We fit kitchens for single customers, and several have asked for a small refrigerator that drives itself to the table when called and then goes back to its place.
We want to offer such a self-driving refrigerator, built to order.

1. Ten a year, at a works cost of no more than EUR 9,000 each.
2. It parks backwards in a niche 540 mm wide and 600 mm deep. It charges there from our dock, whose two contacts stand 100 mm off the wall, 52 and 68 mm above the floor, and give 29 V and 5 A.
3. Its top is no higher than 730 mm and serves as a tray for 3 kg.
4. It turns on the spot within 800 mm.
5. It holds at least 35 litres and 8 kg, and nothing falls over or slides out when it brakes.
6. In a room at 25 °C it keeps 5 °C, and chills 8 kg of drinks from room temperature in 8 hours.
7. It works for 4 hours away from the dock.
8. It drives at 0.3 m/s or more on one floor, with ramps to 5 degrees and door sills to 10 mm.
9. It finds its way among people and furniture, and stops before a stair, even fully loaded on a wet floor.
10. Its door opens by hand without dragging the robot along.
11. It stays upright when a child of 20 kg hangs on the open door.
12. With the door shut, nothing stands out from its front.
13. A drink spilt on top, or a 0.75 litre bottle broken inside, doesn't reach the electrics.
14. Anyone can stop it at once, and then push it aside.
15. It weighs less than 45 kg empty, so that two people can carry it. The battery can be changed without taking the robot apart.

---

**Loads from floor, door and drinks**

The mass budget is 34 kg, but a first sum of the pieces comes to about 39 kg, so I size everything for 39 kg empty and 50 kg loaded. A 5 degree ramp then asks for 50 × 9.81 × sin 5° = 43 N. The other cases are a 10 mm sill, a stop at the head of a stair, the pull on the door and a child hanging on it.

**Where the robot looks out**

A lidar on top would take the tray. One in the front face sees 180 degrees at most, and a second one at the back costs money. I put one lidar in a slot 30 mm high between base and cabinet. The slot runs 345 mm back from the front, so the scan reaches about 135 degrees to each side of the heading. The cabinet's front supports and a stop stand in the blind sector behind the lidar. A depth camera looks through three flush windows in the base. Two sonars, a second camera and a rubber safety edge cover the back.

**Drive wheels at mid-depth**

With the driven axle near the back, say 180 mm behind the middle, the front corners would sweep a circle of 2 × √(250² + 415²) = 969 mm, which is too much. With both wheels at mid-depth the widest point is the safety edge, at 2 × √(240² + 265²) = 715 mm. Four casters stand round them, as far out as they can swivel inside the shell.

**Keeping the tyres down**

Six wheels fixed to one frame would leave the driven pair hanging at every sill. Each drive module therefore slides on two 10 mm rods, 13 mm down and 12 mm up. Two springs of 1.5 mm wire, 15 coils, pressed from 89 to 55 mm, give 38 N each. With the module's own weight that puts about 96 N on the tyre. The casters take the payload, so grip doesn't change with it. At full droop about 67 N remain on each tyre. At a friction of 0.57 the pair still grips with 76 N, against the ramp's 43 N.

Each driven wheel has a bought 50 W gearmotor, 45:1, with a spring-closed brake. The ramp needs 43 × 0.055 / 2 = 1.2 N m at each wheel, and the drive is rated at 2.25 N m. At 400 degrees a second the 110 mm wheel gives 0.38 m/s. The wheel's load would bend the gearbox shaft, so the axle has its own two 6001 bearings and an Oldham coupling. With 250 N upward and 150 N sideways at the tread, as in a hard knock, the outer bearing takes (250 × 48 + 150 × 55) / 22 = 920 N, and such a bearing stands over 2 kN.

**Sills and stairs**

A caster that meets a 10 mm sill squarely would ask too much of the tyres. An acetal runner hangs 5 mm over the floor beside each caster. Its 20 degree ramp lifts the robot half of the way first. The rest is estimated at 97 N, where the tyres grip with 109 N at ride height and the motors reach 2 × 4.5 / 0.055 = 164 N. That margin is thin. The driven tyres must then climb the sill themselves. At a square edge that takes a friction of √(55² − 45²) / 45 = 0.70, more than the 0.57 I count on.

The brakes give 2 × 1.8 / 0.055 = 65 N. From the motors' full speed, loaded, that takes 0.38² × 50 / (2 × 65) = 56 mm, plus 27 mm before they bite. On a wet floor with a friction of 0.3 the total is about 91 mm. The stair sensors look down at 25 degrees from the corners, and see the floor 105 mm ahead of a trailing caster. That would leave too little to spare before a fall, so the controller holds the wheels to 333 degrees a second, or 0.32 m/s. The wet stop then takes 44 + 23 = 67 mm.

**A cabinet over a slot**

The compressor could stand in the base, but then every removal of the cabinet would open the refrigerant loop. I give the cabinet a bay at its lower rear, so it comes off as one sealed unit.

The cabinet stands on two front supports under a folded cross member, and on four rear ones. Its casing overhangs the front supports by 169 mm, and the door by another 35 mm. A second channel stiffens the floor there, which comes down on the stop after 0.5 mm, with over 2 mm still free above the lidar.

**A door with a plain front**

The door's acetal bushes turn on two fixed 7.9 mm pins, in brackets hidden behind the door's face. The hand takes the door's lower lip, in the slot. Magnets in the gasket and three catch magnets hold it shut, so it needs no latch. The pull is about 25 N at the free edge, 248 mm off centre, so the left wheel has to hold 25 / 2 + 25 × 248 / 420 = 27 N. Its brake gives 33 N. On a 5 degree ramp pull and slope together make 68 N, more than the 65 N of both brakes, so the door would drag the robot there. It needs stronger brakes, or the buyer's agreement that it serves only on the level.

**Cold within 90 W**

At the mouth the walls hold 43 to 44 mm of foam. They let in about 0.84 × 0.025 / 0.044 × 20 = 10 W, and the thinner places at the door's rim and behind the stop panel add to that. Cooling 8 kg of drinks by 20 degrees in 8 hours adds 8 × 4190 × 20 / 28,800 = 23 W. A thermoelectric cooler is cheaper, but at a yield of about 0.4 it would draw over 80 W, nearly the whole budget of 90 W. I take a 45 W compressor with R600a. Its evaporator lies behind the liner, with cold fins in front. Melt water runs to a pan that the hot discharge tube dries.

The pack is bought, 25.6 V × 15 Ah = 384 Wh. Four hours at 90 W take 360 Wh, and 20 Wh are kept for the brake release.

**Making ten a year**

The cost aim rules out moulds for shells and casing. They are laser-cut and folded from 0.5 to 1.5 mm steel, which asks for straight bends and open corners. The chassis is two 4 mm aluminium plates, laser-cut, with bored seats that keep the guide rods parallel. The carriers are milled, since bearings, gearbox and ball bushes all have their seats in one block. Posts, supports and axles are turned. Odd shapes such as the rear pod and the sensor holders are sintered in nylon. The two liners are vacuum-formed with 3 and 10 degrees of draft on their side walls, and the foam is poured in place.

**Leads, stopping and charging**

Motor leads have slack loops for the suspension. Harness and stop lead rise through the deck at the rear, outside the scan. A red stop button at the top of the back cuts the brakes' supply, so they close, and drops the motor relay. A release button beside it lifts the brakes while it is held. Neither can be reached while the robot is parked, backs in or sets off, so a second stop and release button face forward at the front of the top. Their housing is 46 mm high and bonded down all round against spills, and their lead runs through the cabinet's foam to the first stop button. Two brass strips on the rear pod meet the dock.

**Assembly and service**

The drive modules are built on the bench and stood on the floor plate with boards and sensors. The deck, with casters, lidar and computer, closes the base. The cabinet is foamed, charged and given its door, and then bolted on from below. The battery leaves downward on its tray, with the robot on a stand. The rear pod comes off from outside for the fuses.

**Check against the brief**

- Cost: not costed. Folded sheet, a single lidar and bought drives serve it, but quotes have yet to show whether it stays within EUR 9,000.
- Niche and dock: met, if the dock leaves 25 mm free behind and below its contacts for the safety edge, which the buyer has to confirm. There are 20 mm free on each side, and at the dock the front stands 575 mm from the wall.
- Tray: met at 658 mm high, and 704 mm over the front buttons. Its 3 kg is to be tested.
- Turning: met, 715 mm.
- Room: met, about 44 litres. Shelf stops, hooks and two rails hold the load; to be tested by braking with 8 kg.
- Cooling: to be tested.
- Four hours: missed with an aged pack, since even a new one has only 364 Wh usable for 360 Wh. It must become a 20 Ah pack, which at 80% still gives 0.8 × 512 − 20 = 390 Wh, but weighs about 1 kg more. On the same footprint it would be 85 × 20 / 15 = 113 mm high, and its top, at 129 mm, would run into the lidar's bracket at 122 mm. Its shape and place between camera, motors, casters and lidar have still to be worked out, and then tested.
- Speed: met, 0.32 m/s as limited for stairs. Ramp: the drive is strong enough. At the foot the ramp rises 52 × tan 5° = 4.5 mm under the flat of the front runners, which hang 5 mm up; a flat 10 mm longer would rub, at 62 × tan 5° = 5.4 mm. To be tested. Sill: missed at a square 10 mm edge without a run-up, as the driven tyres would slip; a grippier tread or larger wheels must be worked out. The casters' climb is to be tested, as the grip leaves 12 N at most, and a heavier pack will use up part of that.
- Finding its way, coming when called: to be tested. Stairs: 67 mm against 105 mm by calculation; to be tested on a wet floor.
- Door pull: missed on a ramp with these brakes; met on the level by calculation for the single door, whose 25 N is to be measured; still open for two leaves.
- Child on the door: missed. The front runners bear 200 mm ahead of the middle, and the door's edge reaches 510 mm beyond them. The empty robot tips at 39 × 9.81 × 0.20 / 0.51 = 150 N at best, and the child weighs 196 N. An outrigger would cure it, but would spoil the plain front and the turning circle. So the door must become two leaves of half the width: 39 × 9.81 × 0.20 / 0.26 = 294 N at best, and less once the robot leans on its runners; to be tested with 20 kg. The leaves need a seal between them, and their pull worked out anew.
- Plain front: met. The front stop button ends 208 + 23 = 231 mm ahead of the middle, and the door's face lies at 235 mm.
- Spills: a sill holds about a litre inside, and the base has a lid with rubber collars. But what runs into the gutter ends in a pan of 0.45 litres, less than a bottle, so that must grow or get an overflow clear of the electrics. To be tested.
- Stopping and pushing: met in layout, by the buttons at the back out in the room, and by those at the front of the top in the niche; to be tested.
- Mass: estimated at 39 kg, to be weighed with the larger pack. Battery change: met for the 15 Ah pack, whose 200 × 110 mm pass an opening of 201 × 118 mm; open for the larger one.

To the buyer: the model below still has the single door and the 15 Ah pack. We can't release it until both are changed, the other open points are settled and the tests above are passed.

design.py (build123d, millimetres) builds the pieces and their assembly, and ends with product, the parts list, where each made piece names the folder of its shop programs. Its other words: bodies: what moves as one, the first standing still; joins: how the copies of a body hold; joints: a tree, each at 0 in the pose drawn; stops: copies that meet at the end of a range; loops: pins that close a linkage; couples: gears, screws, belts and cables; rolls: how it runs on the floor; springs: their two ends; cables: drawn only; order: each copy with the way it comes from, and how far; show: about six seconds of the product at work; along: threaded on before the wire is fixed; carries: the load of its use; yearly: how many are made in a year; spec: the ratings, loads, sizes and flows of such a product; drives: what moves each axis; tools: tool points with their payload. Part 1 of 4:

FILE: design.py
"""Self-driving refrigerator: a foamed cabinet on a two-wheel base, with a lidar slot between them."""

import functools
import math

from build123d import *


# ---- Outside
WIDTH, DEPTH, HEIGHT = 500, 470, 658
SIDE, FRONT, REAR = WIDTH / 2, -DEPTH / 2, DEPTH / 2
CLEARANCE, BASE_TOP, SLOT_H, SLOT_DEPTH = 15, 166, 30, 345
SLOT_TOP, SLOT_END = BASE_TOP + SLOT_H, FRONT + SLOT_DEPTH
TOP_T = 4
CASE_TOP = HEIGHT - TOP_T
MID_Z = (SLOT_TOP + CASE_TOP) / 2
LENSES = [(128, 14), (104, 14), (80, 8)]  # height and diameter of the camera's openings
LIDAR_Y, LIDAR_D = -148, 54

# ---- Holes
CLEAR = {3: 3.4, 4: 4.5, 5: 5.5, 6: 6.6}
PITCH = {3: 0.5, 4: 0.7, 5: 0.8, 6: 1}
CLINCH = {3: (4.2, 6.3, 1.5), 4: (5.4, 7.9, 2), 5: (6.4, 8.7, 2), 6: (8.7, 11, 4)}  # shank, body, height
STANDOFF_D, TAPPING_PILOT = 4.2, 2.2

# ---- Base shell and cover
SHELL_T, SHELL_FLANGE, SHELL_SPLIT, SEAM = 1, 18, 205, 0.3
FLANGE_RIM, FLANGE_CUT = 5, (128, 212)  # the front flange narrows to a rim by the casters, and ends short of the stair sensors
RELIEF = 1  # a slit in the shell's lower edge at each end of a flange
SHELL_BRACKET_X, SHELL_BRACKET, SHELL_BRACKET_HOLE = (105, 225), (20, 22), 14  # width and legs of the angles that tie the rear shell to the deck
COVER_T, COVER_POST = 3, 12
COVER_Z = BASE_TOP - COVER_T
SEAL_T, SEAL_RIM, SEAL_GRIP, DAM, DAM_INSET = 2, 5, 0.3, 5, 2  # collars under the cover, and the bar along its rear edge
WINDOW_RIM, WINDOW_BACK = 2, 1.5  # rim behind the shell

# ---- Chassis
PLATE_T, POST_D, POST_L = 4, 14, 131
FLOOR_Z = CLEARANCE + SHELL_T
FLOOR_TOP = FLOOR_Z + PLATE_T
DECK_Z = FLOOR_TOP + POST_L
DECK_TOP = DECK_Z + PLATE_T
BRACKET_T, HAT_FLANGE, HAT_HOLE, HAT_PITCH = 2, 22, 13, 30
SUPPORT_D, SUPPORT_BORE, SPIGOT_D, SPIGOT_L, ACCESS_D = 22, 7, 8.4, 3, 20
WASHER = (17, 6.4, 3)  # DIN 7349
CABINET_STOP_AT, CABINET_STOP_GAP = (0, -96), 0.5

# ---- Casters
CASTER_X, CASTER_Y, CASTER_H, CASTER_ROOM = 172, 170, 97, 116  # as far out as they can swivel inside the shell
CASTER_WHEEL, CASTER_TREAD, CASTER_TRAIL = 75, 20, 22
CASTER_PLATE, CASTER_PLATE_T, CASTER_HOLES, CASTER_HAT = 62, 2.5, 48, 78
RUNNER_X, RUNNER_T, RUNNER_HALF, RUNNER_BODY, RUNNER_HOLES, RUNNER_BORE = SIDE - 10, 10, 52, 24, 16, (8, 5)  # a skid beside each caster, 5 over the floor
RUNNER_EDGES, RUNNER_ROOM, RUNNER_R, RUNNER_RAMP, RUNNER_ANGLE = (-26, -9, 7), 110, 12, 22, 20  # inner edge, noses' outer edge and outer edge, from its screws

# ---- Drive module, measured along the axle from the robot's middle
WHEEL_D, WHEEL_W, WHEEL_X, CORE_D = 110, 30, 210, 94
AXLE_Z, AXLE_D, COLLAR_D, STUB_D, FLAT_AT = WHEEL_D / 2, 12, 16, 8, 3
MOTOR_X, MOTOR_D, GEAR_RATIO = WHEEL_X - 96, 42, 45  # 30 stay free between the motors, to draw one out of its coupling
GEARBOX_L, STATOR_L, BRAKE_L, ENCODER_L = 42, 30, 18, 9
MOTOR_FLANGE, MOTOR_PCD, PILOT_D, PILOT_L = 6, 50, 35, 5  # flange of a 42 mm planetary gearbox
CARRIER_X, CARRIER_W, CARRIER_H, CARRIER_END, NOSE_W, NOSE_R, CARRIER_R = WHEEL_X - 22, 34, 60, 56, 48, 10, 10
CARRIER_Z = AXLE_Z - MOTOR_D / 2
BEARING_D, BEARING_W, SPACER_L, TUNNEL_D, SIGHT_D = 28, 8, 14, 24, 22  # seats of 6001 bearings
SEAT_X = CARRIER_X - 2 * BEARING_W - SPACER_L
CLIP_GROOVE, CLIP_W = 11.5, 1.1  # groove for a DIN 471 circlip
COUPLING_X, COUPLING_D, COUPLING_L, SET_SCREW_AT = MOTOR_X + 25, 20, 26, 8
AXLE_FROM, STUB_L, AXLE_TO = COUPLING_X + 4, 10, WHEEL_X + WHEEL_W / 2 - 1
KEY_W, KEY_L, KEY_DEPTH, KEYWAY_W = 4, 20, 2.5, 3.97  # DIN 6885 key, in a P9 keyway
SHIELD_W, SHIELD_T, SHIELD_BORE, SHIELD_HOLES = 38, 1.5, 18, 26
ROD_X, ROD_Y, ROD_D = CARRIER_X - CARRIER_W / 2, 42, 10
ROD_SEAT = 2  # each rod stands this deep in a bored seat of both plates
ROD_L = POST_L + 2 * ROD_SEAT
BUSH_D, BUSH_L, BUSH_SUNK, ROD_WAY = 19, 55, 2, 13  # seats of LM10LUU ball bushes, which are set with retaining compound
BUFFER_D, BUFFER_BORE, BUFFER_T, REBOUND_T, TRAVEL = 20, 10.5, 2, 1, 25
DROOP = CARRIER_Z - FLOOR_TOP - REBOUND_T  # a wheel drops 7 at the foot of a 5 degree ramp, and 13 when a pair of casters stands 23 high
BUMP = TRAVEL - DROOP
CARRIER_TOP = CARRIER_Z + CARRIER_H
STOP_POST_L = DECK_Z - CARRIER_TOP - BUFFER_T - BUMP
SEAT_D, SEAT_T, SEAT_PILOT, SEAT_SPIGOT, SEAT_BORE = 26, 2, 1.5, 3, 10.6
SPRING_Z = CARRIER_TOP + SEAT_T
SPRING_D, SPRING_WIRE, SPRING_COILS, SPRING_FREE, SPRING_L = 16, 1.5, 15, 89, DECK_Z - SPRING_Z  # 38 N each

# ---- Battery, boards and sensors
BATTERY, BATTERY_Y = (200, 110, 85), -103
STRAP_W, PAD_T, PAD_FITTED, BATTERY_PLAY = 50, 6, 4, 0.5
PACK_HOLES, HATCH_EAR, HATCH_SLIDE, KEYHOLE_D = (160, 80), 70, 7, 8.4
OUTLET_AT, OUTLET = (-75, 42), (20, 10, 6)  # the socket on top of the pack
STRAP_SPAN = BATTERY[0] + 2 * BRACKET_T + 2 * BATTERY_PLAY
BOARD_T, BOARD_POST, BOARD_EDGE = 1.6, 12, 5
BOARD_Z = FLOOR_Z + BOARD_POST
DRIVE_BOARD, DRIVE_BOARD_Y = (150, 80), 75
POWER_BOARD, POWER_BOARD_Y = (150, 70), 157
DRIVE_SOCKETS = {"left motor": (-52, -32), "right motor": (52, -32), "left feedback": (-24, -33), "right feedback": (24, -33),
                 "left brake": (-68, -14), "right brake": (68, -14), "left front stair": (-68, 2), "right front stair": (68, 2),
                 "left rear stair": (-68, 18), "right rear stair": (68, 18), "left sonar": (-54, 33), "right sonar": (54, 33),
                 "supply": (-32, 32), "link": (0, 33), "computer": (32, 33)}
POWER_SOCKETS = {"battery": (-66, -12), "drives": (-32, -27), "link": (6, -28), "computer": (32, -28), "lidar": (50, -28),
                 "switch": (-30, 26), "charge": (-54, 26), "jack": (-53, -27), "stop": (28, 28), "bumper": (41.5, 28), "cabinet": (54, 26)}
COMPUTER, COMPUTER_Y, VESA = (115, 110, 38), 40, 75  # VESA 75 face
LIDAR_BODY, LIDAR_H, LIDAR_Z, LIDAR_HOLES, LIDAR_HAT = 60, 36, 124, 40, 72
LIDAR_NECK, LIDAR_TOP = BASE_TOP + 5, SLOT_TOP - 3  # its fixed neck rises through the cover, and the head turns above that
CAMERA, CAMERA_Z, CAMERA_FRONT = (35, 35, 110), 38, FRONT + 5
CAMERA_BACK, CAMERA_HOLES, CAMERA_FOOT, CAMERA_BRACKET_W = CAMERA_FRONT + CAMERA[1], (70, 120), 26, 50
SPEAKER_AT, SPEAKER_W, SPEAKER_HOLES, LOW_POST = (-62, -194), 48, 40, 8
STAIR_AT, STAIR_Z, STAIR_DIP = (240, 207), 1.5, 25  # each beam passes 5.5 under the shell's edge, and meets the floor 105 ahead of a trailing caster
STAIR_D, STAIR_L, HOLDER, HOLDER_HOLES, HOLDER_WALL = 8, 14, (14, 45, 4.5), (31, 40), 1.7
CORNER_CUT = (232, 196)  # floor plate and side flanges end here, behind the stair sensors' lenses
MIC_Y, MIC_D, MIC_H, MIC_PORTS, MEMBRANE_T = -52, 50, 5, 36, 0.3
SONAR_X, SONAR_Z, SONAR_D, SONAR_L = 197, 122, 12, 68
POD, POD_Z, POD_RIM, POD_WALL, POD_HOLES = (150, 91), 88, (13, 5), 3, (164, 80)
CUP, CUP_Z, CUP_DEPTH = (88, 48), 107, 26
JACK_X, JACK_D, ROCKER_X, ROCKER = 20, 16, -22, (30, 22)
STRIP, STRIP_Z, STRIP_STUDS = (80, 10, 2), (68, 52), 60
REAR_CAMERA, REAR_CAMERA_X, REAR_LENS_D, REAR_CAMERA_HOLES = (22, 42, 20), -60, 14, 30
BUMPER, BUMPER_Z, BUMPER_LEAD_X, BUMPER_GLAND = (480, 20, 30), 27, 60, 6
HARNESS_AT, HARNESS_D, STOP_LEAD_D, GROMMET_D = (182, 218), 6, 4.5, 18
CLIP_DROP, SIDE_RUN, LIDAR_RUN = 6, 240, 68

# ---- Casing
SKIN_T, PANEL_T, RECESS_T = 0.5, 1, 1.5
DOOR_T, DOOR_GAP = 32, 3
CASE_FRONT, CASE_REAR = FRONT + DOOR_T + DOOR_GAP, REAR - SKIN_T
FRONT_FLANGE, FLANGE = 42, 18
INNER, PANEL_SIDE = SIDE - SKIN_T, SIDE - 2
PAN_Z, ROOF_Z = SLOT_TOP + SKIN_T, CASE_TOP - SKIN_T
RECESS_TOP, RECESS_REAR, RECESS_TABS = 306, 232, (135, 215)
RECESS_FLOOR = BASE_TOP + RECESS_T
VENT, VENT_PITCH, INLETS, OUTLETS = 5, 10, 43, 45
BACK_FOOT, BEAM, BEAM_T = 18, (36, 22), 1.5
SCREW_PLATE = (30, 12, 1.5)
SIDE_FOOT = BASE_TOP + 0.5  # the sides end clear of the shell, and carry no load into it
GRILLE_T, GRILLE_TOP, GRILLE_ROWS, GRILLE_SLOT = 2, RECESS_TOP + FLANGE, (215, 273), 50

# ---- Stop panel, at the top of the back
STOP_Z, STOP_D, STOP_HEAD, STOP_H = 612, 16, 40, 23
BUTTON_X, BUTTON_D = 34, 12  # reset and brake release, one on each side of the stop button
STOP_BLOCK, BUTTON_L = (15, 28), 20  # the stop button's contact block, and how far it and the small buttons reach in
STOP_PLATE, STOP_BOX, STOP_ROOM, STOP_HOLES = (140, 44, 2), (120, 42, 38), (96, 36, 36), 108
GUARD_H, GUARD_R = 27, 8
FRONT_STOP, FRONT_STOP_WALL, FRONT_STOP_Y = (84, 44, 46), 3, -208  # housing of the second stop and release button, which face ahead on the top
FRONT_STOP_X, FRONT_STOP_Z = 17, HEIGHT + FRONT_STOP[2] / 2
FRONT_LEAD_AT, FRONT_LEAD_D = (-FRONT_STOP_X, FRONT_STOP_Y + 21), 4

# ---- Liner and shelf
LINER_T, LINER_SHEET, LINER_DRAFT, LINER_R = 1.25, 3.5, 3, 15
MOUTH, LINER_FLANGE, LINER_DEPTH = (408, 366), (425, 383), 388  # the flange ends inside the gasket, whose magnets lie on the bare steel
LINER_Y = CASE_FRONT - LINER_T
LINER_BACK = LINER_Y + LINER_DEPTH
FOAM_WALL = 47
STEP_Y, STEP_Z = SLOT_END - FOAM_WALL, RECESS_TOP + FOAM_WALL
SHELF_LEVELS, LEDGE_TIP, LEDGE_H, LEDGE_DRAFT, LEDGE_FROM = (405, 505), 173, 24, 1.2, 75  # at the middle of the shelf, which leans with its ledges
SHELF_Z = SHELF_LEVELS[0]  # on the upper ledges it leaves room for bottles 240 high
MOUTH_R, LEDGE_R, LEDGE_ROOT = 1.7, 4, 3
SHELF, SHELF_Y, SHELF_ROD, SHELF_R = (362, 260), 15, 6, 12
SHELF_WIRE, SHELF_WIRES, SHELF_PITCH = 3, 13, 25
RAIL_D, RAIL_W, RAIL_H = SHELF_ROD, 326, 55
SHELF_STOP, SHELF_STOP_X, SHELF_PLAY = (22, 10, 8), 180, 0.8
HOOK_X, HOOK_FOOT, HOOK_NOSE, HOOK_GAP, HOOK_T = 170, 20, 14, 1.5, 4
FENCE_Y, FENCE_Z, FENCE_D, FENCE_WALL, FENCE_L = -160, 280, 8, 0.5, 397  # a rail across the lower floor
FENCE_HALF = MOUTH[0] / 2 - (FENCE_Y - LINER_Y) * math.tan(math.radians(LINER_DRAFT))
FENCE_HOLDER, CRADLE = (24, 30, 10), (9.4, 7.5)
SILL_BACK, SILL_TOP, SILL_T = -178, 260, 5
LAMP, LAMP_Z, REED_AT, REED_D = (120, 10, 18), 562, (-150, 212), 6
DRAIN_Y, DRAIN_D, DRAIN_WALL, DRAIN_FOOT = 165, 10, 1, 208
GUTTER, GUTTER_Z, GUTTER_WALL, GUTTER_FLOOR, GUTTER_FALL, GUTTER_R, GUTTER_BEVEL = (324, 30, 12), 384, 2, 3, 5, 3, 1.5
DRIP_PAN, DRIP_PAN_AT = (124, 108, 38), (-49, 172)

# ---- Refrigerant loop
PLATE, PLATE_Z, PLATE_SHEET = (300, 152), 472, 1
FINS, FIN_PITCH, FIN_T, FIN_H, FIN_BASE, FIN_L = 12, 12, 1.6, 22, 2, 148
COIL_D, COIL_WALL, COIL_R, COIL_HALF = 8, 0.8, 16, 125
LINE_Y = LINER_BACK + LINER_T + PLATE_SHEET + COIL_D / 2
COIL_Z, COIL_IN, COIL_OUT, SOCKET = [PLATE_Z + k * 2 * COIL_R for k in range(-2, 3)], -140, 97, 8
COIL_LEAN = 20  # the last turn leans back from the plate, to the accumulator
RETURN_Y, RETURN_TOP = LINE_Y + 2 * COIL_R * math.sin(math.radians(COIL_LEAN)), COIL_Z[-1] + 2 * COIL_R * math.cos(math.radians(COIL_LEAN))
ACCUMULATOR_D, ACCUMULATOR_L = 19, 90
RETURN_X, RETURN_Z, TAIL_X, TAIL_Z, TAIL_L = -190, 358, 150, 282, 32
SUCTION_D, DISCHARGE_D, LINE_WALL, DISCHARGE_R, LAGGING_D = 6.35, 4.76, 0.7, 10, 18
SUCTION_X, SUCTION_Z, SUCTION_LOOP = 160, 240, (216, 130, 192)  # the compressor's stub, and the loop's far corner
DISCHARGE_AT, PAN_LOOP_X, PAN_LOOP_Y, PAN_LOOP_Z = (10, 200, 235), (-25, -57, -89), (135, 215), 177
CAPILLARY_D, CAPILLARY_WALL, CAPILLARY_X, CAPILLARY_TURNS = 2, 0.75, -42, (130, -10, -165)  # 1.35 m of 0.5 bore
STICK_OUT, DRIER_ENTRY = 20, 15  # both open ends stand well beyond their braze gaps, out of the alloy's reach
CAPILLARY_Y = RETURN_Y - (COIL_D + CAPILLARY_D) / 2 - 0.05
COMPRESSOR_AT, COMPRESSOR, FEET, MOUNT_D, MOUNT_H = (80, 170), (116, 96, 96), (84, 56), 16, 12
COMPRESSOR_Z, CHARGING_TIP = RECESS_FLOOR + MOUNT_H, (-5, 185, 258)
CONDENSER_AT, CONDENSER, CONDENSER_FOOT, CONDENSER_HOLES, STUB = (-170, 180), (100, 40, 100), 10, 28, 12
CONDENSER_Z = RECESS_FLOOR + CONDENSER_FOOT + CONDENSER[2] / 2
CONDENSER_IN = (CONDENSER_AT[0] + CONDENSER[0] / 2 + STUB, CONDENSER_AT[1], DISCHARGE_AT[2])
DRIER_D, DRIER_L = 14, 46
DRIER_AT = (CONDENSER_AT[0] + CONDENSER[0] / 2 + SOCKET, LINE_Y, 272)
FAN_W, FAN_T, FAN_HOLES, FAN_Y = 80, 25, 71.5, CONDENSER_AT[1] + CONDENSER[1] / 2

# ---- Door
PIVOT, DOOR_SWING = (SIDE - 10, FRONT + DOOR_T / 2), 110
DOOR_TOP = CASE_TOP - 1
HINGE_T, HINGE_NOSE, HINGE_NECK, HINGE_STUDS, HINGE_HOLE = 4, 8, 37.5, [(-20, 37), (-20, 117), (-90, 37)], 6.6  # either bracket can be set 0.8 each way
HINGE_Z = (PAN_Z - HINGE_T, ROOF_Z - PANEL_T - HINGE_T)
PIN_D, PIN_L, PIN_COLLAR, PIN_COLLAR_H, PIN_GRIP = 8, 12, 14, 1.5, 0.04
SLEEVE_D, SLEEVE_RIM, SLEEVE_RIM_T, END_PLAY, HINGE_RETURN = 11, 15, 4, 1, 29  # the skin's return swings 2.6 clear of the casing
STAY_AT, STAY_L, STAY_W, STAY_PLAY, STAY_EYE, STAY_HEAD = 165, 295, 16, 0.2, 8.1, (12, 1.4)
SLIDER_SEAT, SLIDER_FOOT, SLIDER_PLAY = 6, (12, 2), 0.5
TRACK_W, TRACK_LIP, TRACK_DEPTH, TRACK_UNDERCUT, TRACK_ENTRY = 8.4, 2.5, 6, 13, 13.5
STAY_Z = HINGE_Z[1] - STAY_PLAY - HINGE_T
SLIDER_SHUT = STAY_AT + STAY_L  # from the hinge to the stay's slider
SLIDER_OPEN = STAY_AT * math.cos(math.radians(DOOR_SWING)) + math.sqrt(STAY_L ** 2 - (STAY_AT * math.sin(math.radians(DOOR_SWING))) ** 2)
CAP, CAP_L = (25, 10), WIDTH - 3
CAP_Z = (PAN_Z + PIN_COLLAR_H + SLEEVE_RIM_T, HINGE_Z[1] - PIN_COLLAR_H - END_PLAY - SLEEVE_RIM_T - CAP[1])
DOOR_LINER_Y, DOOR_SHEET = FRONT + SKIN_T + CAP[0], 1.5
DOOR_LINER_Z, DOOR_LINER_H = (CAP_Z[0] + CAP_Z[1] + CAP[1]) / 2, CAP_Z[1] + CAP[1] - CAP_Z[0]
PLUG, PLUG_H, PLUG_DRAFT = (388, 340), 22, 10
GASKET, GASKET_W, GASKET_H, GASKET_WALL, MAGNET = (454, 412), 16, 9, 0.6, (9, 2)
GASKET_Y = CASE_FRONT + 0.5 - GASKET_H  # the shut door squeezes the cushion by 1, drawn as half of that sunk into either face
CATCH, CATCHES = (12, 6), [REED_AT, (-237, 330), (-237, 520)]  # the first works the door switch
EDGE_STRIP, LIP_FROM, LIP_TO = (3, 6), -248, 225


def pair(x, y):
    return [(-x, y), (x, y)]


def grid(w, h, about=(0, 0)):
    return [(about[0] + i * w / 2, about[1] + j * h / 2) for j in (-1, 1) for i in (-1, 1)]


def polar(r, angle):
    return r * math.cos(math.radians(angle)), r * math.sin(math.radians(angle))


def hat_holes(span, about=(0, 0)):
    return grid(span + 2 * HAT_HOLE, HAT_PITCH, about)


def board_holes(size, y=0):
    return grid(size[0] - 2 * BOARD_EDGE, size[1] - 2 * BOARD_EDGE, (0, y))


# ---- Places on the plates
POSTS = grid(440, 160) + grid(200, 400)
RODS = [(s * ROD_X, s * y) for s in (-1, 1) for y in (-ROD_Y, ROD_Y)]
CASTERS = grid(2 * CASTER_X, 2 * CASTER_Y)
CASTER_BOLTS = [p for c in CASTERS for p in grid(CASTER_HOLES, CASTER_HOLES, c)]
HAT_BOLTS = [p for c in CASTERS for p in hat_holes(CASTER_HAT, c)] + hat_holes(LIDAR_HAT, (0, LIDAR_Y))
BEAM_Y = -31
FRONT_SUPPORTS, REAR_SUPPORTS, CORNER_SUPPORTS = pair(90, BEAM_Y), pair(140, 214), pair(235, 200)
SHELL_BOLTS = [(x, FRONT + 10) for x in (-110, 0, 110)] + grid(2 * RUNNER_X, 128)
RUNNERS = grid(2 * RUNNER_X, 2 * CASTER_Y)
RUNNER_BOLTS = [(x, y + s * RUNNER_HOLES) for x, y in RUNNERS for s in (-1, 1)]
SHELL_BRACKETS = [p for x in SHELL_BRACKET_X for p in pair(x, REAR - SHELL_T)]
TIE_BOLTS, BACK_TIE_BOLTS = [(x, y - SHELL_BRACKET_HOLE) for x, y in SHELL_BRACKETS], [(x, DECK_Z - SHELL_BRACKET_HOLE) for x, _ in SHELL_BRACKETS]
REAR_BOLTS = [(x, -y) for x, y in SHELL_BOLTS[:3]]
COVER_BOLTS = pair(170, -100) + pair(170, 90)
STRAP_BOLTS, CAMERA_BOLTS = hat_holes(STRAP_SPAN, (0, BATTERY_Y)), pair(14, CAMERA_BACK + 17)
HATCH_BOLTS, PACK_BOLTS = grid(2 * HATCH_EAR, BATTERY[1] + HATCH_SLIDE + 17, (0, BATTERY_Y + HATCH_SLIDE / 2)), grid(*PACK_HOLES, (0, BATTERY_Y))
CLIPS = pair(SIDE_RUN, -115) + pair(SIDE_RUN, -30) + pair(SIDE_RUN, 60) + [(LIDAR_RUN, -40), (LIDAR_RUN, 25)]
BOARD_BOLTS = board_holes(DRIVE_BOARD, DRIVE_BOARD_Y) + board_holes(POWER_BOARD, POWER_BOARD_Y)
STAIRS = grid(2 * STAIR_AT[0], 2 * STAIR_AT[1])
STAIR_BOLTS = [(x, y - math.copysign(back, y)) for x, y in STAIRS for back in HOLDER_HOLES]
SPEAKER_BOLTS = grid(SPEAKER_HOLES, SPEAKER_HOLES, SPEAKER_AT)
COMPUTER_BOLTS = grid(VESA, VESA, (0, COMPUTER_Y))
MOTOR_BOLTS, SHIELD_BOLTS = [polar(MOTOR_PCD / 2, a) for a in (45, 135, 225, 315)], grid(SHIELD_HOLES, SHIELD_HOLES)
REAR_CAMERA_BOLTS = [(REAR_CAMERA_X, CUP_Z + s * REAR_CAMERA_HOLES / 2) for s in (-1, 1)]
POD_BOLTS, STRIP_BOLTS = grid(*POD_HOLES, (0, POD_Z)), [p for z in STRIP_Z for p in pair(STRIP_STUDS / 2, z)]
HINGE_BOLTS = [(PIVOT[0] + x, PIVOT[1] + y) for x, y in HINGE_STUDS]
MOUNTS, CONDENSER_BOLTS = grid(*FEET, COMPRESSOR_AT), grid(CONDENSER_HOLES, 0, CONDENSER_AT)[:2]
FAN_BOLTS = grid(FAN_HOLES, FAN_HOLES, (CONDENSER_AT[0], CONDENSER_Z))
SIDE_BOLTS, ROOF_BOLTS = [p for z in (335, 480, 625) for p in pair(SIDE - 10, z)], pair(80, ROOF_Z - 10)
BACK_BOLTS = SIDE_BOLTS + ROOF_BOLTS
GRILLE_BOLTS = [p for z in (BASE_TOP + 10, RECESS_TOP + 10) for x in (70, 210) for p in pair(x, z)]
STOP_BOLTS, FOAM_VENTS = pair(STOP_HOLES / 2, STOP_Z), pair(215, 335) + pair(215, 620)
WIRE_SLOT_X, WIRE_SLOT_W, LEAD_Y = 104, 24, 211  # way for the leads of lamp, probe, door switch and stop panel

# ---- Modelling steps that many pieces share
CUT = Mode.SUBTRACT
ON_Z = (Align.CENTER, Align.CENTER, Align.MIN)


def across_y(y):
    """The plane at y on which x and z are drawn."""
    return Plane.XZ.offset(-y)


def block(x0, x1, y0, y1, z0, z1, mode=Mode.ADD):
    add(Solid.make_box(x1 - x0, y1 - y0, z1 - z0, Plane((x0, y0, z0))), mode=mode)


def rod(d, start, end, mode=Mode.ADD):
    way = Vector(end) - Vector(start)
    add(Solid.make_cylinder(d / 2, way.length, Plane(start, z_dir=way)), mode=mode)


def holes(places, d, low, high, plane=Plane.XY):
    """Round holes square to the plane, from low to high along its normal."""
    with BuildSketch(plane.offset(low)) as pattern:
        with Locations(*places):
            Circle(d / 2)
    extrude(pattern.sketch, amount=high - low, dir=plane.z_dir, mode=CUT)


def turn(*profile, mode=Mode.ADD):
    """Revolves an outline of (radius, z) points about Z."""
    with BuildSketch(Plane.XZ) as half:
        Polygon(*profile, align=None)
    revolve(half.sketch, Axis.Z, mode=mode)


def ring(outer, bore, z0, z1):
    turn((bore / 2, z0), (outer / 2, z0), (outer / 2, z1), (bore / 2, z1))


def prism(outline, low, high, plane=Plane.XY, mode=Mode.ADD):
    with BuildSketch(plane.offset(low)) as section:
        Polygon(*outline, align=None)
    extrude(section.sketch, amount=high - low, dir=plane.z_dir, mode=mode)


def slab(w, h, r, low, high, places=((0, 0),), plane=Plane.XY, mode=Mode.ADD):
    """Rounded rectangles, extruded from low to high along the plane's normal."""
    with BuildSketch(plane.offset(low)) as section:
        with Locations(*places):
            RectangleRounded(w, h, r) if 2 * r < min(w, h) else SlotOverall(max(w, h), min(w, h), rotation=90 * (h > w))
    extrude(section.sketch, amount=high - low, dir=plane.z_dir, mode=mode)


def fold(face, t, low, high, plane):
    """Sheet with square bends of inner radius t: one face runs through the points, and the metal lies to their left."""
    points = [Vector(p) for p in face]
    ways = [(b - a).normalized() for a, b in zip(points, points[1:])]
    lefts = [Vector(-w.Y, w.X) * t for w in ways]
    other = [points[0] + lefts[0], *(p + a + b for p, a, b in zip(points[1:], lefts, lefts[1:])), points[-1] + lefts[-1]]
    with BuildSketch(plane.offset(low)) as section:
        Polygon(*[(p.X, p.Y) for p in points + other[::-1]], align=None)
        for p, q, a, b in zip(points[1:], other[1:], ways, ways[1:]):
            inner, outer = (q, p) if a.cross(b).Z > 0 else (p, q)
            fillet(section.vertices().sort_by_distance(inner)[0], t)
            fillet(section.vertices().sort_by_distance(outer)[0], 2 * t)
    extrude(section.sketch, amount=high - low, dir=plane.z_dir)


def hat(span, height, width, t):
    """A bracket that stands on z = 0 and has a flange to each side at its top."""
    x, edge, top = span / 2, span / 2 + HAT_FLANGE, height - t
    fold([(-edge, top), (-x, top), (-x, 0), (x, 0), (x, top), (edge, top)], t, -width / 2, width / 2, Plane.XZ)


def bent(route, radius, d, wall=0):
    """Rod or tube along a route of straight runs, with bends of one radius."""
    points, path = [Vector(p) for p in route], []
    at = points[0]
    for a, b, c in zip(points, points[1:], points[2:]):
        u, v = (b - a).normalized(), (c - b).normalized()
        if (b - u * radius - at).length > 1e-6:
            path.append(Edge.make_line(at, b - u * radius))
        at = b + v * radius
        path.append(Edge.make_tangent_arc(b - u * radius, u, at))
    path.append(Edge.make_line(at, points[-1]))
    with BuildSketch(Plane(points[0], z_dir=points[1] - points[0])) as section:
        Circle(d / 2)
        if wall:
            Circle(d / 2 - wall, mode=CUT)
    sweep(section.sketch, Wire(path))


def hexagon(flats, low, high, mode=Mode.ADD):
    with BuildSketch(Plane.XY.offset(low)) as section:
        RegularPolygon(flats / 2, 6, major_radius=False)
    extrude(section.sketch, amount=high - low, mode=mode)


# ======== Base: shell and cover

def shell_half(legs, bolts):
    """A U round the front of the base, with a flange under each wall that is long enough; the corners stay open below, for the stair sensors."""
    t, end, lip = SHELL_T, FRONT + legs, CLEARANCE + 2 * SHELL_T
    x, y = FLANGE_CUT[1], CORNER_CUT[1]
    fold([(-SIDE, end), (-SIDE, FRONT), (SIDE, FRONT), (SIDE, end)], t, CLEARANCE, BASE_TOP, Plane.XY)
    block(-x - RELIEF, x + RELIEF, FRONT, FRONT + t, CLEARANCE, lip, CUT)
    fold([(FRONT, lip + 10), (FRONT, CLEARANCE), (FRONT + SHELL_FLANGE, CLEARANCE)], t, -x, x, Plane.YZ)
    for s in (-1, 1):
        block(*sorted((s * FLANGE_CUT[0], s * x)), FRONT + FLANGE_RIM, FRONT + SHELL_FLANGE, CLEARANCE, FLOOR_Z, CUT)
    if end > y:
        block(-SIDE, SIDE, -y - RELIEF, y + RELIEF, CLEARANCE, lip, CUT)
        fold([(-SIDE, lip + 10), (-SIDE, CLEARANCE), (SHELL_FLANGE - SIDE, CLEARANCE)], t, -y, y, Plane.XZ)
        fold([(SIDE - SHELL_FLANGE, CLEARANCE), (SIDE, CLEARANCE), (SIDE, lip + 10)], t, -y, y, Plane.XZ)
    holes(bolts, CLEAR[4], CLEARANCE, FLOOR_Z)


def make_base_shell():
    with BuildPart() as shell:
        shell_half(SHELL_SPLIT - FRONT, SHELL_BOLTS + RUNNER_BOLTS)
        block(-SIDE, SIDE, FRONT, SLOT_END, COVER_Z, BASE_TOP, CUT)  # the cover lies on this edge
        for z, d in LENSES:
            holes([(0, z)], d, -SHELL_T, 0, across_y(FRONT))
    return shell.part


def make_rear_shell():
    """Drawn as a front, and fitted half a turn round."""
    with BuildPart() as shell:
        shell_half(REAR - SHELL_SPLIT - SEAM, SHELL_BOLTS[:3])
        wall = across_y(FRONT)
        slab(POD[0] + 1, POD[1] + 1, 6.5, -SHELL_T, 0, [(0, POD_Z)], wall, CUT)
        for places, d in [(POD_BOLTS, CLINCH[3][0]), (pair(SONAR_X, SONAR_Z), SONAR_D + 0.4), (BACK_TIE_BOLTS, CLEAR[4]), ([(-BUMPER_LEAD_X, BUMPER_Z)], BUMPER_GLAND + 0.4)]:
            holes(places, d, -SHELL_T, 0, wall)
    return shell.part


def make_shell_bracket():
    """Four of these tie the rear shell's top to the deck; the origin is the corner between them."""
    w, leg = SHELL_BRACKET
    with BuildPart() as bracket:
        fold([(0, -leg), (0, 0), (-leg, 0)], BRACKET_T, -w / 2, w / 2, Plane.YZ)
        holes([(0, -SHELL_BRACKET_HOLE)], CLINCH[4][0], -BRACKET_T, 0)
        holes([(0, -SHELL_BRACKET_HOLE)], CLINCH[4][0], 0, BRACKET_T, Plane.XZ)
    return bracket.part


def make_base_cover():
    """A lid over the shell's edge: what is spilt on it runs off outside."""
    length = SLOT_DEPTH - SEAM
    with BuildPart() as cover:
        slab(WIDTH, length, 2 * SHELL_T, 0, COVER_T, [(0, FRONT + length / 2)])
        holes([(0, LIDAR_Y)], LIDAR_D + 1, 0, COVER_T)
        holes(FRONT_SUPPORTS + [CABINET_STOP_AT], SUPPORT_D + 1, 0, COVER_T)
        holes([(x, MIC_Y + y) for r, step in ((0, 360), (MIC_PORTS / 4, 60), (MIC_PORTS / 2, 30)) for x, y in (polar(r, a) for a in range(0, 360, step))], 6, 0, COVER_T)  # sound ports
        with Locations(*[(x, y, COVER_T) for x, y in COVER_BOLTS]):
            CounterSinkHole(CLEAR[3] / 2, 3.4, counter_sink_angle=90)
    return cover.part


def make_cover_dam():
    """Keeps liquid from the cover's rear edge."""
    with BuildPart() as dam:
        Box(WIDTH - 2 * DAM_INSET, DAM, DAM, align=ON_Z)
    return dam.part


def seal(d):
    """A rubber collar, bonded under the cover, that is stretched round what passes through."""
    with BuildPart() as collar:
        ring(d + 2 * SEAL_RIM, d - 2 * SEAL_GRIP, 0, SEAL_T)
    return collar.part


def make_lidar_seal():
    return seal(LIDAR_D)


def make_support_seal():
    return seal(SUPPORT_D)


def window_outline(d):
    r, rim = d / 2 - 0.1, d / 2 + WINDOW_RIM
    return [(rim, -WINDOW_BACK), (rim, 0), (r, 0), (r, SHELL_T)]


def window(d):
    """A plug of smoked acrylic, which passes infrared and half the visible light; its face is flush with the shell."""
    with BuildPart() as plug:
        turn((0, -WINDOW_BACK), *window_outline(d), (0, SHELL_T))
    return plug.part


def make_large_window():
    return window(LENSES[0][1])


def make_small_window():
    return window(LENSES[2][1])


# ======== Base: chassis

def floor_blank():
    with BuildPart() as plate:
        slab(WIDTH - 5, DEPTH - 5, 6, 0, PLATE_T)
        slab(2 * (SIDE - WHEEL_X + WHEEL_W / 2 + 4), WHEEL_D - 2, 5, 0, PLATE_T, pair(SIDE, 0), mode=CUT)  # open at the side, where a wheel slides off
        slab(2 * (SIDE - CORNER_CUT[0]), 2 * (REAR - CORNER_CUT[1]), 2, 0, PLATE_T, grid(WIDTH, DEPTH), mode=CUT)  # the stair sensors look out here
        slab(BATTERY[0] + 2 * BATTERY_PLAY, BATTERY[1] + 2 * BATTERY_PLAY + HATCH_SLIDE, 4, 0, PLATE_T, [(0, BATTERY_Y + HATCH_SLIDE / 2)], mode=CUT)  # the battery goes in from below
        grille = [SPEAKER_AT] + [(SPEAKER_AT[0] + x, SPEAKER_AT[1] + y) for x, y in (polar(11, a) for a in range(0, 360, 60))]
        for places, d in [(CASTERS, CASTER_ROOM), (POSTS, CLEAR[6]), (RODS, CLEAR[5]), (FRONT_SUPPORTS + REAR_SUPPORTS, ACCESS_D),
                          (SHELL_BOLTS + REAR_BOLTS + RUNNER_BOLTS + HATCH_BOLTS + STRAP_BOLTS + CAMERA_BOLTS, CLINCH[4][0]), (BOARD_BOLTS + SPEAKER_BOLTS, STANDOFF_D),
                          (STAIR_BOLTS, 3), (grille, 7)]:
            holes(places, d, 0, PLATE_T)
    return plate.part


def make_floor_plate():
    with BuildPart() as plate:
        add(floor_blank())
        holes(RODS, ROD_D, PLATE_T - ROD_SEAT, PLATE_T)
    return plate.part


def deck_blank():
    """It is closed over battery, camera, speaker and power board, as their roof."""
    with BuildPart() as plate:
        slab(WIDTH - 3, DEPTH - 3, 6, 0, PLATE_T)
        slab(LIDAR_BODY + 4, LIDAR_BODY + 4, 5, 0, PLATE_T, [(0, LIDAR_Y)], mode=CUT)
        for w, h, places in [(70, 56, pair(110, 70)), (70, 76, CASTERS[:2]), (60, 56, [(0, COMPUTER_Y)]), (36, 110, pair(WHEEL_X, 0))]:  # windows, which save weight
            slab(w, h, 12, 0, PLATE_T, places, mode=CUT)
        for places, d in [(POSTS + pair(ROD_X, 0) + [CABINET_STOP_AT], CLEAR[6]), (RODS, CLEAR[5]), (HAT_BOLTS, CLINCH[5][0]), (COMPUTER_BOLTS + TIE_BOLTS, CLEAR[4]),
                          (FRONT_SUPPORTS + REAR_SUPPORTS + CORNER_SUPPORTS, SPIGOT_D + 0.4), (COVER_BOLTS, STANDOFF_D), ([HARNESS_AT], GROMMET_D)]:
            holes(places, d, 0, PLATE_T)
    return plate.part


def make_deck_plate():
    with BuildPart() as plate:
        add(deck_blank())
        holes(RODS, ROD_D, 0, ROD_SEAT)
    return plate.part


def tapped_hole(d, depth, at, way):
    """A thread along Z from the face at z = at, with its tapping drill running on below it."""
    core, drilled = (d - PITCH[d]) / 2, depth + 3 * PITCH[d]
    profile = [(0, 0), (d / 2, 0), (d / 2, depth), (core, depth), (core, drilled), (0, drilled + 0.6 * core)]
    turn(*[(r, at + way * z) for r, z in profile], mode=CUT)


POST_THREAD, END_THREAD, EDGE_BREAK = 16, 14, 0.5


def post(length, ends, d=POST_D):
    r, c = d / 2, EDGE_BREAK
    with BuildPart() as bar:
        turn((0, 0), (r - c, 0), (r, c), (r, length - c), (r - c, length), (0, length))
        for at, way in ends:
            tapped_hole(6, POST_THREAD, at, way)
    return bar.part


def make_deck_post():
    return post(POST_L, [(0, 1), (POST_L, -1)])


def make_stop_post():
    return post(STOP_POST_L, [(STOP_POST_L, -1)])


CABINET_STOP_L = PAN_Z - CABINET_STOP_GAP - DECK_TOP


def make_cabinet_stop():
    """Stands just behind the lidar, in its blind sector. A weight on the front of the top sets the cabinet down on it, with 3 still free over the lidar."""
    return post(CABINET_STOP_L, [(0, 1)], SUPPORT_D)


def support_outline(length):
    r, s, c = SUPPORT_D / 2, SPIGOT_D / 2, EDGE_BREAK
    return [(s - 0.3, -SPIGOT_L), (s, 0.3 - SPIGOT_L), (s, 0), (r - c, 0), (r, c), (r, length - c), (r - c, length)]


def support(length):
    """Carries the cabinet; its spigot sits in the deck, and an M6 screw runs through all but the two under the rear corners."""
    with BuildPart() as column:
        turn((SUPPORT_BORE / 2, -SPIGOT_L), *support_outline(length), (SUPPORT_BORE / 2, length))
    return column.part


def make_front_support():
    return support(PAN_Z - DECK_TOP)


def make_rear_support():
    return support(BASE_TOP - DECK_TOP)


def runner_outline():
    """Half of the runner's plan, from its outer edge to the end of a nose."""
    inner, nose, outer = RUNNER_EDGES
    return [(outer, RUNNER_BODY), (nose, RUNNER_BODY + outer - nose), (nose, RUNNER_HALF), (inner, RUNNER_HALF)]


def make_runner():
    """A foot that catches the robot when it pitches or rocks, and a ramp that lifts it half of the way up a 10 mm sill before the caster meets that.
    Its top, at z = 0, lies under the shell's flange; -x is toward the caster."""
    half, rise = runner_outline(), RUNNER_RAMP * math.tan(math.radians(RUNNER_ANGLE))
    with BuildPart() as runner:
        with BuildSketch() as plan:
            Polygon(*half, *[(x, -y) for x, y in half[::-1]], align=None)
            fillet([v for v in plan.vertices() if abs(abs(v.Y) - half[1][1]) < 0.01], RUNNER_R)
        extrude(amount=-RUNNER_T)
        holes([(CASTER_X - RUNNER_X, 0)], RUNNER_ROOM, -RUNNER_T, 0)
        for s in (-1, 1):
            prism([(s * (RUNNER_HALF - RUNNER_RAMP), -RUNNER_T), (s * RUNNER_HALF, -RUNNER_T), (s * RUNNER_HALF, rise - RUNNER_T)], RUNNER_EDGES[0], RUNNER_EDGES[2], Plane.YZ, CUT)
        with Locations(Plane.XY.offset(-RUNNER_T).reverse()):
            with Locations((0, -RUNNER_HOLES), (0, RUNNER_HOLES)):
                CounterBoreHole(CLEAR[4] / 2, RUNNER_BORE[0] / 2, RUNNER_BORE[1])
    return runner.part


def make_caster_bracket():
    height = DECK_Z - CASTER_H
    with BuildPart() as bracket:
        hat(CASTER_HAT, height, CASTER_PLATE, BRACKET_T)
        holes(grid(CASTER_HOLES, CASTER_HOLES), CLINCH[5][0], 0, BRACKET_T)
        holes(hat_holes(CASTER_HAT), CLEAR[5], height - BRACKET_T, height)
    return bracket.part


def make_lidar_bracket():
    height = DECK_Z - LIDAR_Z + BRACKET_T
    with BuildPart() as bracket:
        hat(LIDAR_HAT, height, LIDAR_BODY - 4, BRACKET_T)
        holes(grid(LIDAR_HOLES, LIDAR_HOLES), CLEAR[3], 0, BRACKET_T)
        holes(hat_holes(LIDAR_HAT), CLEAR[5], height - BRACKET_T, height)
    return bracket.part


def make_camera_bracket():
    top = CAMERA_HOLES[1] + 14 - FLOOR_TOP
    with BuildPart() as bracket:
        fold([(0, top), (0, 0), (CAMERA_FOOT, 0)], BRACKET_T, -CAMERA_BRACKET_W / 2, CAMERA_BRACKET_W / 2, Plane.YZ)
        holes([(x, y - CAMERA_BACK) for x, y in CAMERA_BOLTS], CLEAR[4], 0, BRACKET_T)
        holes([(0, z - FLOOR_TOP) for z in CAMERA_HOLES], CLEAR[3], -BRACKET_T, 0, Plane.XZ)
    return bracket.part


def make_battery_hatch():
    """A tray, with the battery screwed on. It hangs by keyholes on its slackened screws until it is slid back; tight, it presses the pack against the pad."""
    bolts = [(x, y - BATTERY_Y) for x, y in HATCH_BOLTS]
    with BuildPart() as hatch:
        slab(BATTERY[0] + 6, BATTERY[1] + HATCH_SLIDE + 6, 5, 0, BRACKET_T, [(0, HATCH_SLIDE / 2)])
        slab(20, BATTERY[1] + 48, 5, 0, BRACKET_T, pair(HATCH_EAR, 0))
        slab(CLEAR[4], CLEAR[4] + HATCH_SLIDE, CLEAR[4] / 2, 0, BRACKET_T, [(x, y - HATCH_SLIDE / 2) for x, y in bolts], mode=CUT)
        holes([(x, y - HATCH_SLIDE) for x, y in bolts], KEYHOLE_D, 0, BRACKET_T)
        holes(grid(*PACK_HOLES), CLEAR[4], 0, BRACKET_T)
    return hatch.part


STRAP_H = BATTERY[2] + PAD_FITTED + BRACKET_T - PLATE_T


def make_battery_strap():
    with BuildPart() as strap:
        hat(STRAP_SPAN, STRAP_H, STRAP_W, BRACKET_T)
        holes(hat_holes(STRAP_SPAN), CLEAR[4], STRAP_H - BRACKET_T, STRAP_H)
    return strap.part


def make_battery_pad():
    with BuildPart() as pad:
        slab(BATTERY[0] - 20, STRAP_W - 4, 4, 0, PAD_T)
    return pad.part


def make_microphone_pad():
    with BuildPart() as pad:
        ring(MIC_D, MIC_D - 20, 0, BUFFER_T)
    return pad.part


def make_rear_pod():
    """Holds main switch, charging socket, charge strips and rear camera, and comes off from outside for the fuses; z = 0 is its face, and +z points out."""
    cup, back, floor = (0, CUP_Z - POD_Z), -POD_WALL, -CUP_DEPTH - POD_WALL
    with BuildPart() as pod:
        slab(*POD, 6, back - 2, back)
        slab(POD[0] - 4, POD[1] - 4, 4, back - 2, back, mode=CUT)
        slab(POD[0] + 2 * POD_RIM[0], POD[1] + 2 * POD_RIM[1], 8, back, 0)
        slab(CUP[0] + 2 * POD_WALL, CUP[1] + 2 * POD_WALL, 8, floor, back, [cup])
        slab(*CUP, 5, -CUP_DEPTH, 0, [cup], mode=CUT)
        holes([(-JACK_X, cup[1])], JACK_D + 0.4, floor, -CUP_DEPTH)
        slab(ROCKER[0] + 0.4, ROCKER[1] + 0.4, 0.5, floor, -CUP_DEPTH, [(-ROCKER_X, cup[1])], mode=CUT)
        holes([(-REAR_CAMERA_X, cup[1])], REAR_LENS_D + 0.6, back, 0)
        holes([(-x, z - POD_Z) for x, z in POD_BOLTS + STRIP_BOLTS + REAR_CAMERA_BOLTS], CLEAR[3], back, 0)
    return pod.part


def stair_beam(along, above=0):
    """A point (y, z) of the holder: along the sensor's axis from its lens, and above that axis."""
    (y, z), (u, v) = polar(along, STAIR_DIP), polar(above, STAIR_DIP + 90)
    return y + u, STAIR_Z + z + v


def make_stair_holder():
    """Stands on the floor plate, and holds its sensor out over the plate's open corner, aimed down toward -y."""
    w, length, foot = HOLDER
    lean, barrel, r = math.tan(math.radians(STAIR_DIP)), STAIR_L - 2, STAIR_D / 2 + HOLDER_WALL
    (y, z), chin = stair_beam(barrel), stair_beam(0, -r)
    with BuildPart() as holder:
        prism([chin, (chin[0] - chin[1] / lean, 0), (length, 0), (length, foot), (y + (z - foot) * lean, foot), stair_beam(barrel, r), stair_beam(0, r)], -w / 2, w / 2, Plane.YZ)
        rod(STAIR_D + 0.2, (0, *stair_beam(-1)), (0, *stair_beam(STAIR_L + 2)), CUT)
        holes([(0, back) for back in HOLDER_HOLES], CLEAR[3], 0, foot)
        holes([(0, STAIR_AT[1] - CASTER_Y - RUNNER_HOLES)], CLINCH[4][1] + 1, 0, CLINCH[4][2] + 0.6)  # room for the runner's nut
    return holder.part


def make_charge_strip():
    with BuildPart() as strip:
        slab(STRIP[0], STRIP[1], STRIP[1] / 2, 0, STRIP[2])
        holes(pair(STRIP_STUDS / 2, 0), 3, 0, STRIP[2])
    return strip.part


def board(size):
    with BuildPart() as laminate:
        slab(*size, 3, 0, BOARD_T)
        holes(board_holes(size), 3.2, 0, BOARD_T)
    return laminate.part


def make_drive_board():
    return board(DRIVE_BOARD)


def make_power_board():
    return board(POWER_BOARD)


# ======== Drive module

CARRIER_THREAD = 8

def make_carrier():
    """Holds bearings, gearbox and both ball bushes; the axle runs along X, and x = 0 is the plane of the rods.
    The seats of gearbox and bearings are bored from opposite sides, and the Oldham coupling takes up their offset."""
    low, high = CARRIER_Z - AXLE_Z, CARRIER_TOP - AXLE_Z
    out, motor = CARRIER_W / 2, MOTOR_X - ROD_X
    with BuildPart() as carrier:
        with BuildSketch(Plane.XY.offset(low)) as plan:
            RectangleRounded(CARRIER_W, 2 * CARRIER_END, CARRIER_R)
            Rectangle(-motor, NOSE_W, align=(Align.MAX, Align.CENTER))
            fillet([v for v in plan.vertices() if abs(v.X + out) < 0.01 and abs(v.Y) < NOSE_W / 2 + 1], NOSE_R)
        extrude(amount=CARRIER_H)
        holes([(0, 0)], TUNNEL_D, motor, out, Plane.YZ)
        holes([(0, 0)], BEARING_D, SEAT_X - ROD_X, out, Plane.YZ)
        holes([(0, 0)], PILOT_D, motor, motor + PILOT_L, Plane.YZ)
        holes([(COUPLING_X - ROD_X, 0)], SIGHT_D, 0, high)  # reaches the coupling's set screws
        holes([(0, -ROD_Y), (0, ROD_Y)], ROD_WAY, low, high)
        holes([(0, -ROD_Y), (0, ROD_Y)], BUSH_D, high - BUSH_SUNK - BUSH_L, high)
        for bolts, face, way in ((MOTOR_BOLTS, motor, 1), (SHIELD_BOLTS, out, -1)):
            holes(bolts, 3, *sorted((face, face + way * CARRIER_THREAD)), Plane.YZ)
            holes(bolts, 2.5, *sorted((face, face + way * (CARRIER_THREAD + 2))), Plane.YZ)
        mouths = [(0, y, high, BUSH_D) for y in (-ROD_Y, ROD_Y)] + [(out, 0, 0, BEARING_D), (motor, 0, 0, PILOT_D)]
        rims = [e for e in carrier.edges().filter_by(GeomType.CIRCLE) for *at, d in mouths if (e.arc_center - Vector(at)).length < 0.01 and abs(e.radius - d / 2) < 0.01]
        chamfer(rims, EDGE_BREAK)
    return carrier.part


def axle_outline():
    """From the coupling to the wheel: stub, circlip land, bearing seat (k5), collar, wheel seat."""
    stub, land, seat, collar, hub, c = STUB_D / 2 - 0.01, AXLE_D / 2 - 0.02, AXLE_D / 2 + 0.005, COLLAR_D / 2, AXLE_D / 2 - 0.01, EDGE_BREAK
    shoulder, wheel = AXLE_FROM + STUB_L, WHEEL_X - WHEEL_W / 2
    return [(stub - c, AXLE_FROM), (stub, AXLE_FROM + c), (stub, shoulder), (land - c, shoulder), (land, shoulder + c), (land, SEAT_X - CLIP_W),
            (seat, SEAT_X), (seat, CARRIER_X), (collar, CARRIER_X), (collar, wheel), (hub, wheel), (hub, AXLE_TO - c), (hub - c, AXLE_TO)]


def make_axle():
    with BuildPart() as axle:
        turn((0, AXLE_FROM), *axle_outline(), (0, AXLE_TO))
        groove = SEAT_X - CLIP_W
        turn((CLIP_GROOVE / 2, groove), (AXLE_D, groove), (AXLE_D, SEAT_X), (CLIP_GROOVE / 2, SEAT_X), mode=CUT)
        tapped_hole(5, END_THREAD, AXLE_TO, -1)
        block(-STUB_D, STUB_D, FLAT_AT, STUB_D, AXLE_FROM, AXLE_FROM + STUB_L - 1, CUT)
        slab(KEYWAY_W, KEY_L, KEY_W / 2, -AXLE_D, KEY_DEPTH - AXLE_D / 2, [(0, WHEEL_X)], Plane.XZ, CUT)
    return axle.part


INNER_SPACER, OUTER_SPACER = (COLLAR_D, AXLE_D + 0.1), (BEARING_D - 0.1, TUNNEL_D)


def make_inner_spacer():
    with BuildPart() as spacer:
        ring(*INNER_SPACER, 0, SPACER_L)
    return spacer.part


def make_outer_spacer():
    with BuildPart() as spacer:
        ring(*OUTER_SPACER, 0, SPACER_L)
    return spacer.part


def make_hub_shield():
    with BuildPart() as shield:
        slab(SHIELD_W, SHIELD_W, 6, 0, SHIELD_T)
        holes([(0, 0)], SHIELD_BORE, 0, SHIELD_T)
        holes(SHIELD_BOLTS, CLEAR[3], 0, SHIELD_T)
    return shield.part


def make_spring():
    with BuildPart() as spring:
        ring(SPRING_D, SPRING_D - 2 * SPRING_WIRE, 0, SPRING_L)
    return spring.part


def seat_outline():
    """From the pilot in the carrier's bore to the spigot in the spring."""
    pilot, spigot, top = BUSH_D / 2 - 0.1, SPRING_D / 2 - SPRING_WIRE - 0.2, SEAT_T + SEAT_SPIGOT
    return [(pilot, -SEAT_PILOT), (pilot, 0), (SEAT_D / 2, 0), (SEAT_D / 2, SEAT_T), (spigot, SEAT_T), (spigot, top - 0.3), (spigot - 0.3, top)]


def make_spring_seat():
    """Leads the spring's force into the carrier, clear of the ball bush's seal."""
    with BuildPart() as seat:
        turn((SEAT_BORE / 2, -SEAT_PILOT), *seat_outline(), (SEAT_BORE / 2, SEAT_T + SEAT_SPIGOT))
    return seat.part


def make_buffer():
    with BuildPart() as washer:
        ring(BUFFER_D, BUFFER_BORE, 0, BUFFER_T)
    return washer.part


def make_rebound_washer():
    with BuildPart() as washer:
        ring(BUFFER_D, BUFFER_BORE, 0, REBOUND_T)
    return washer.part


# ======== Cabinet

def side_panel(hinged):
    """The right side; its foot behind the slot comes down to just over the base."""
    t, bend = SKIN_T, 2 * SKIN_T
    y0, y1, z0, z1 = CASE_FRONT + bend, CASE_REAR - bend, SLOT_TOP + bend, CASE_TOP - bend
    high = HINGE_Z[1] - 0.5 if hinged else z1
    block(INNER, SIDE, y0, y1, z0, z1)
    block(INNER, SIDE, SLOT_END, y1, SIDE_FOOT, z0)
    fold([(SIDE - FRONT_FLANGE, CASE_FRONT), (SIDE, CASE_FRONT), (SIDE, y0 + 10)], t, z0, high, Plane.XY)
    fold([(SIDE, y1 - 10), (SIDE, CASE_REAR), (SIDE - FLANGE, CASE_REAR)], t, SIDE_FOOT, z1, Plane.XY)
    fold([(SIDE, z1 - 10), (SIDE, CASE_TOP), (SIDE - FLANGE, CASE_TOP)], t, -y1, -y0, Plane.XZ)
    fold([(SIDE - FLANGE, SLOT_TOP), (SIDE, SLOT_TOP), (SIDE, z0 + 10)], t, 1 - SLOT_END, -y0, Plane.XZ)
    holes([p for p in SIDE_BOLTS if p[0] > 0], CLEAR[3], 0, t, across_y(CASE_REAR))


def make_right_side():
    with BuildPart() as panel:
        side_panel(hinged=True)
    return panel.part


def make_left_side():
    with BuildPart() as panel:
        side_panel(hinged=False)
        mirror(about=Plane.YZ, mode=Mode.REPLACE)
    return panel.part


RAIL_HALF = SIDE - FRONT_FLANGE  # front flanges of floor and roof, butt-welded to those of the sides


def make_cabinet_floor():
    t, y0, y1 = PANEL_T, CASE_FRONT + 2 * PANEL_T, SLOT_END - 2 * PANEL_T
    with BuildPart() as pan:
        block(-PANEL_SIDE, PANEL_SIDE, y0, y1, PAN_Z, PAN_Z + t)
        fold([(CASE_FRONT, SLOT_TOP + FRONT_FLANGE), (CASE_FRONT, PAN_Z), (y0 + 10, PAN_Z)], t, -RAIL_HALF, RAIL_HALF, Plane.YZ)
        fold([(y1 - 10, PAN_Z), (SLOT_END, PAN_Z), (SLOT_END, PAN_Z + FLANGE)], t, -PANEL_SIDE, PANEL_SIDE, Plane.YZ)
        holes(FRONT_SUPPORTS, SUPPORT_BORE, PAN_Z, PAN_Z + t)
        holes(HINGE_BOLTS, CLINCH[5][0], PAN_Z, PAN_Z + t)
        holes([REED_AT], REED_D + 0.4, -t, 0, across_y(CASE_FRONT))
    return pan.part


def channel(low, high):
    y = BEAM[0] / 2
    fold([(-y, BEAM[1]), (-y, 0), (y, 0), (y, BEAM[1])], BEAM_T, low, high, Plane.YZ)


def make_cross_member():
    """A channel on the floor, from side to side, that stands on the two front supports."""
    with BuildPart() as beam:
        channel(-INNER, INNER)
        holes([(x, 0) for x, _ in FRONT_SUPPORTS], CLINCH[6][0], 0, BEAM_T)
    return beam.part


FRONT_MEMBER = (CASE_FRONT + 2 * PANEL_T, BEAM_Y - BEAM[0] / 2)


def make_front_member():
    """A channel from the floor's front flange to the cross member: it stiffens the floor over the lidar, and bears on the cabinet stop."""
    with BuildPart() as beam:
        channel(*FRONT_MEMBER)
    return beam.part


def make_roof():
    t, y0, y1, rear = PANEL_T, CASE_FRONT + 2 * PANEL_T, CASE_REAR - 2 * PANEL_T, SIDE - FLANGE - SEAM
    with BuildPart() as roof:
        block(-PANEL_SIDE, PANEL_SIDE, y0, y1, ROOF_Z - t, ROOF_Z)
        fold([(y0 + 10, ROOF_Z), (CASE_FRONT, ROOF_Z), (CASE_FRONT, CASE_TOP - FRONT_FLANGE)], t, -RAIL_HALF, RAIL_HALF, Plane.YZ)
        fold([(CASE_REAR, ROOF_Z - FLANGE), (CASE_REAR, ROOF_Z), (y1 - 10, ROOF_Z)], t, -rear, rear, Plane.YZ)
        holes(HINGE_BOLTS, 5, ROOF_Z - t, ROOF_Z)
        holes([FRONT_LEAD_AT], FRONT_LEAD_D + 1, ROOF_Z - t, ROOF_Z)
        holes(ROOF_BOLTS, TAPPING_PILOT, 0, t, across_y(CASE_REAR))
    return roof.part
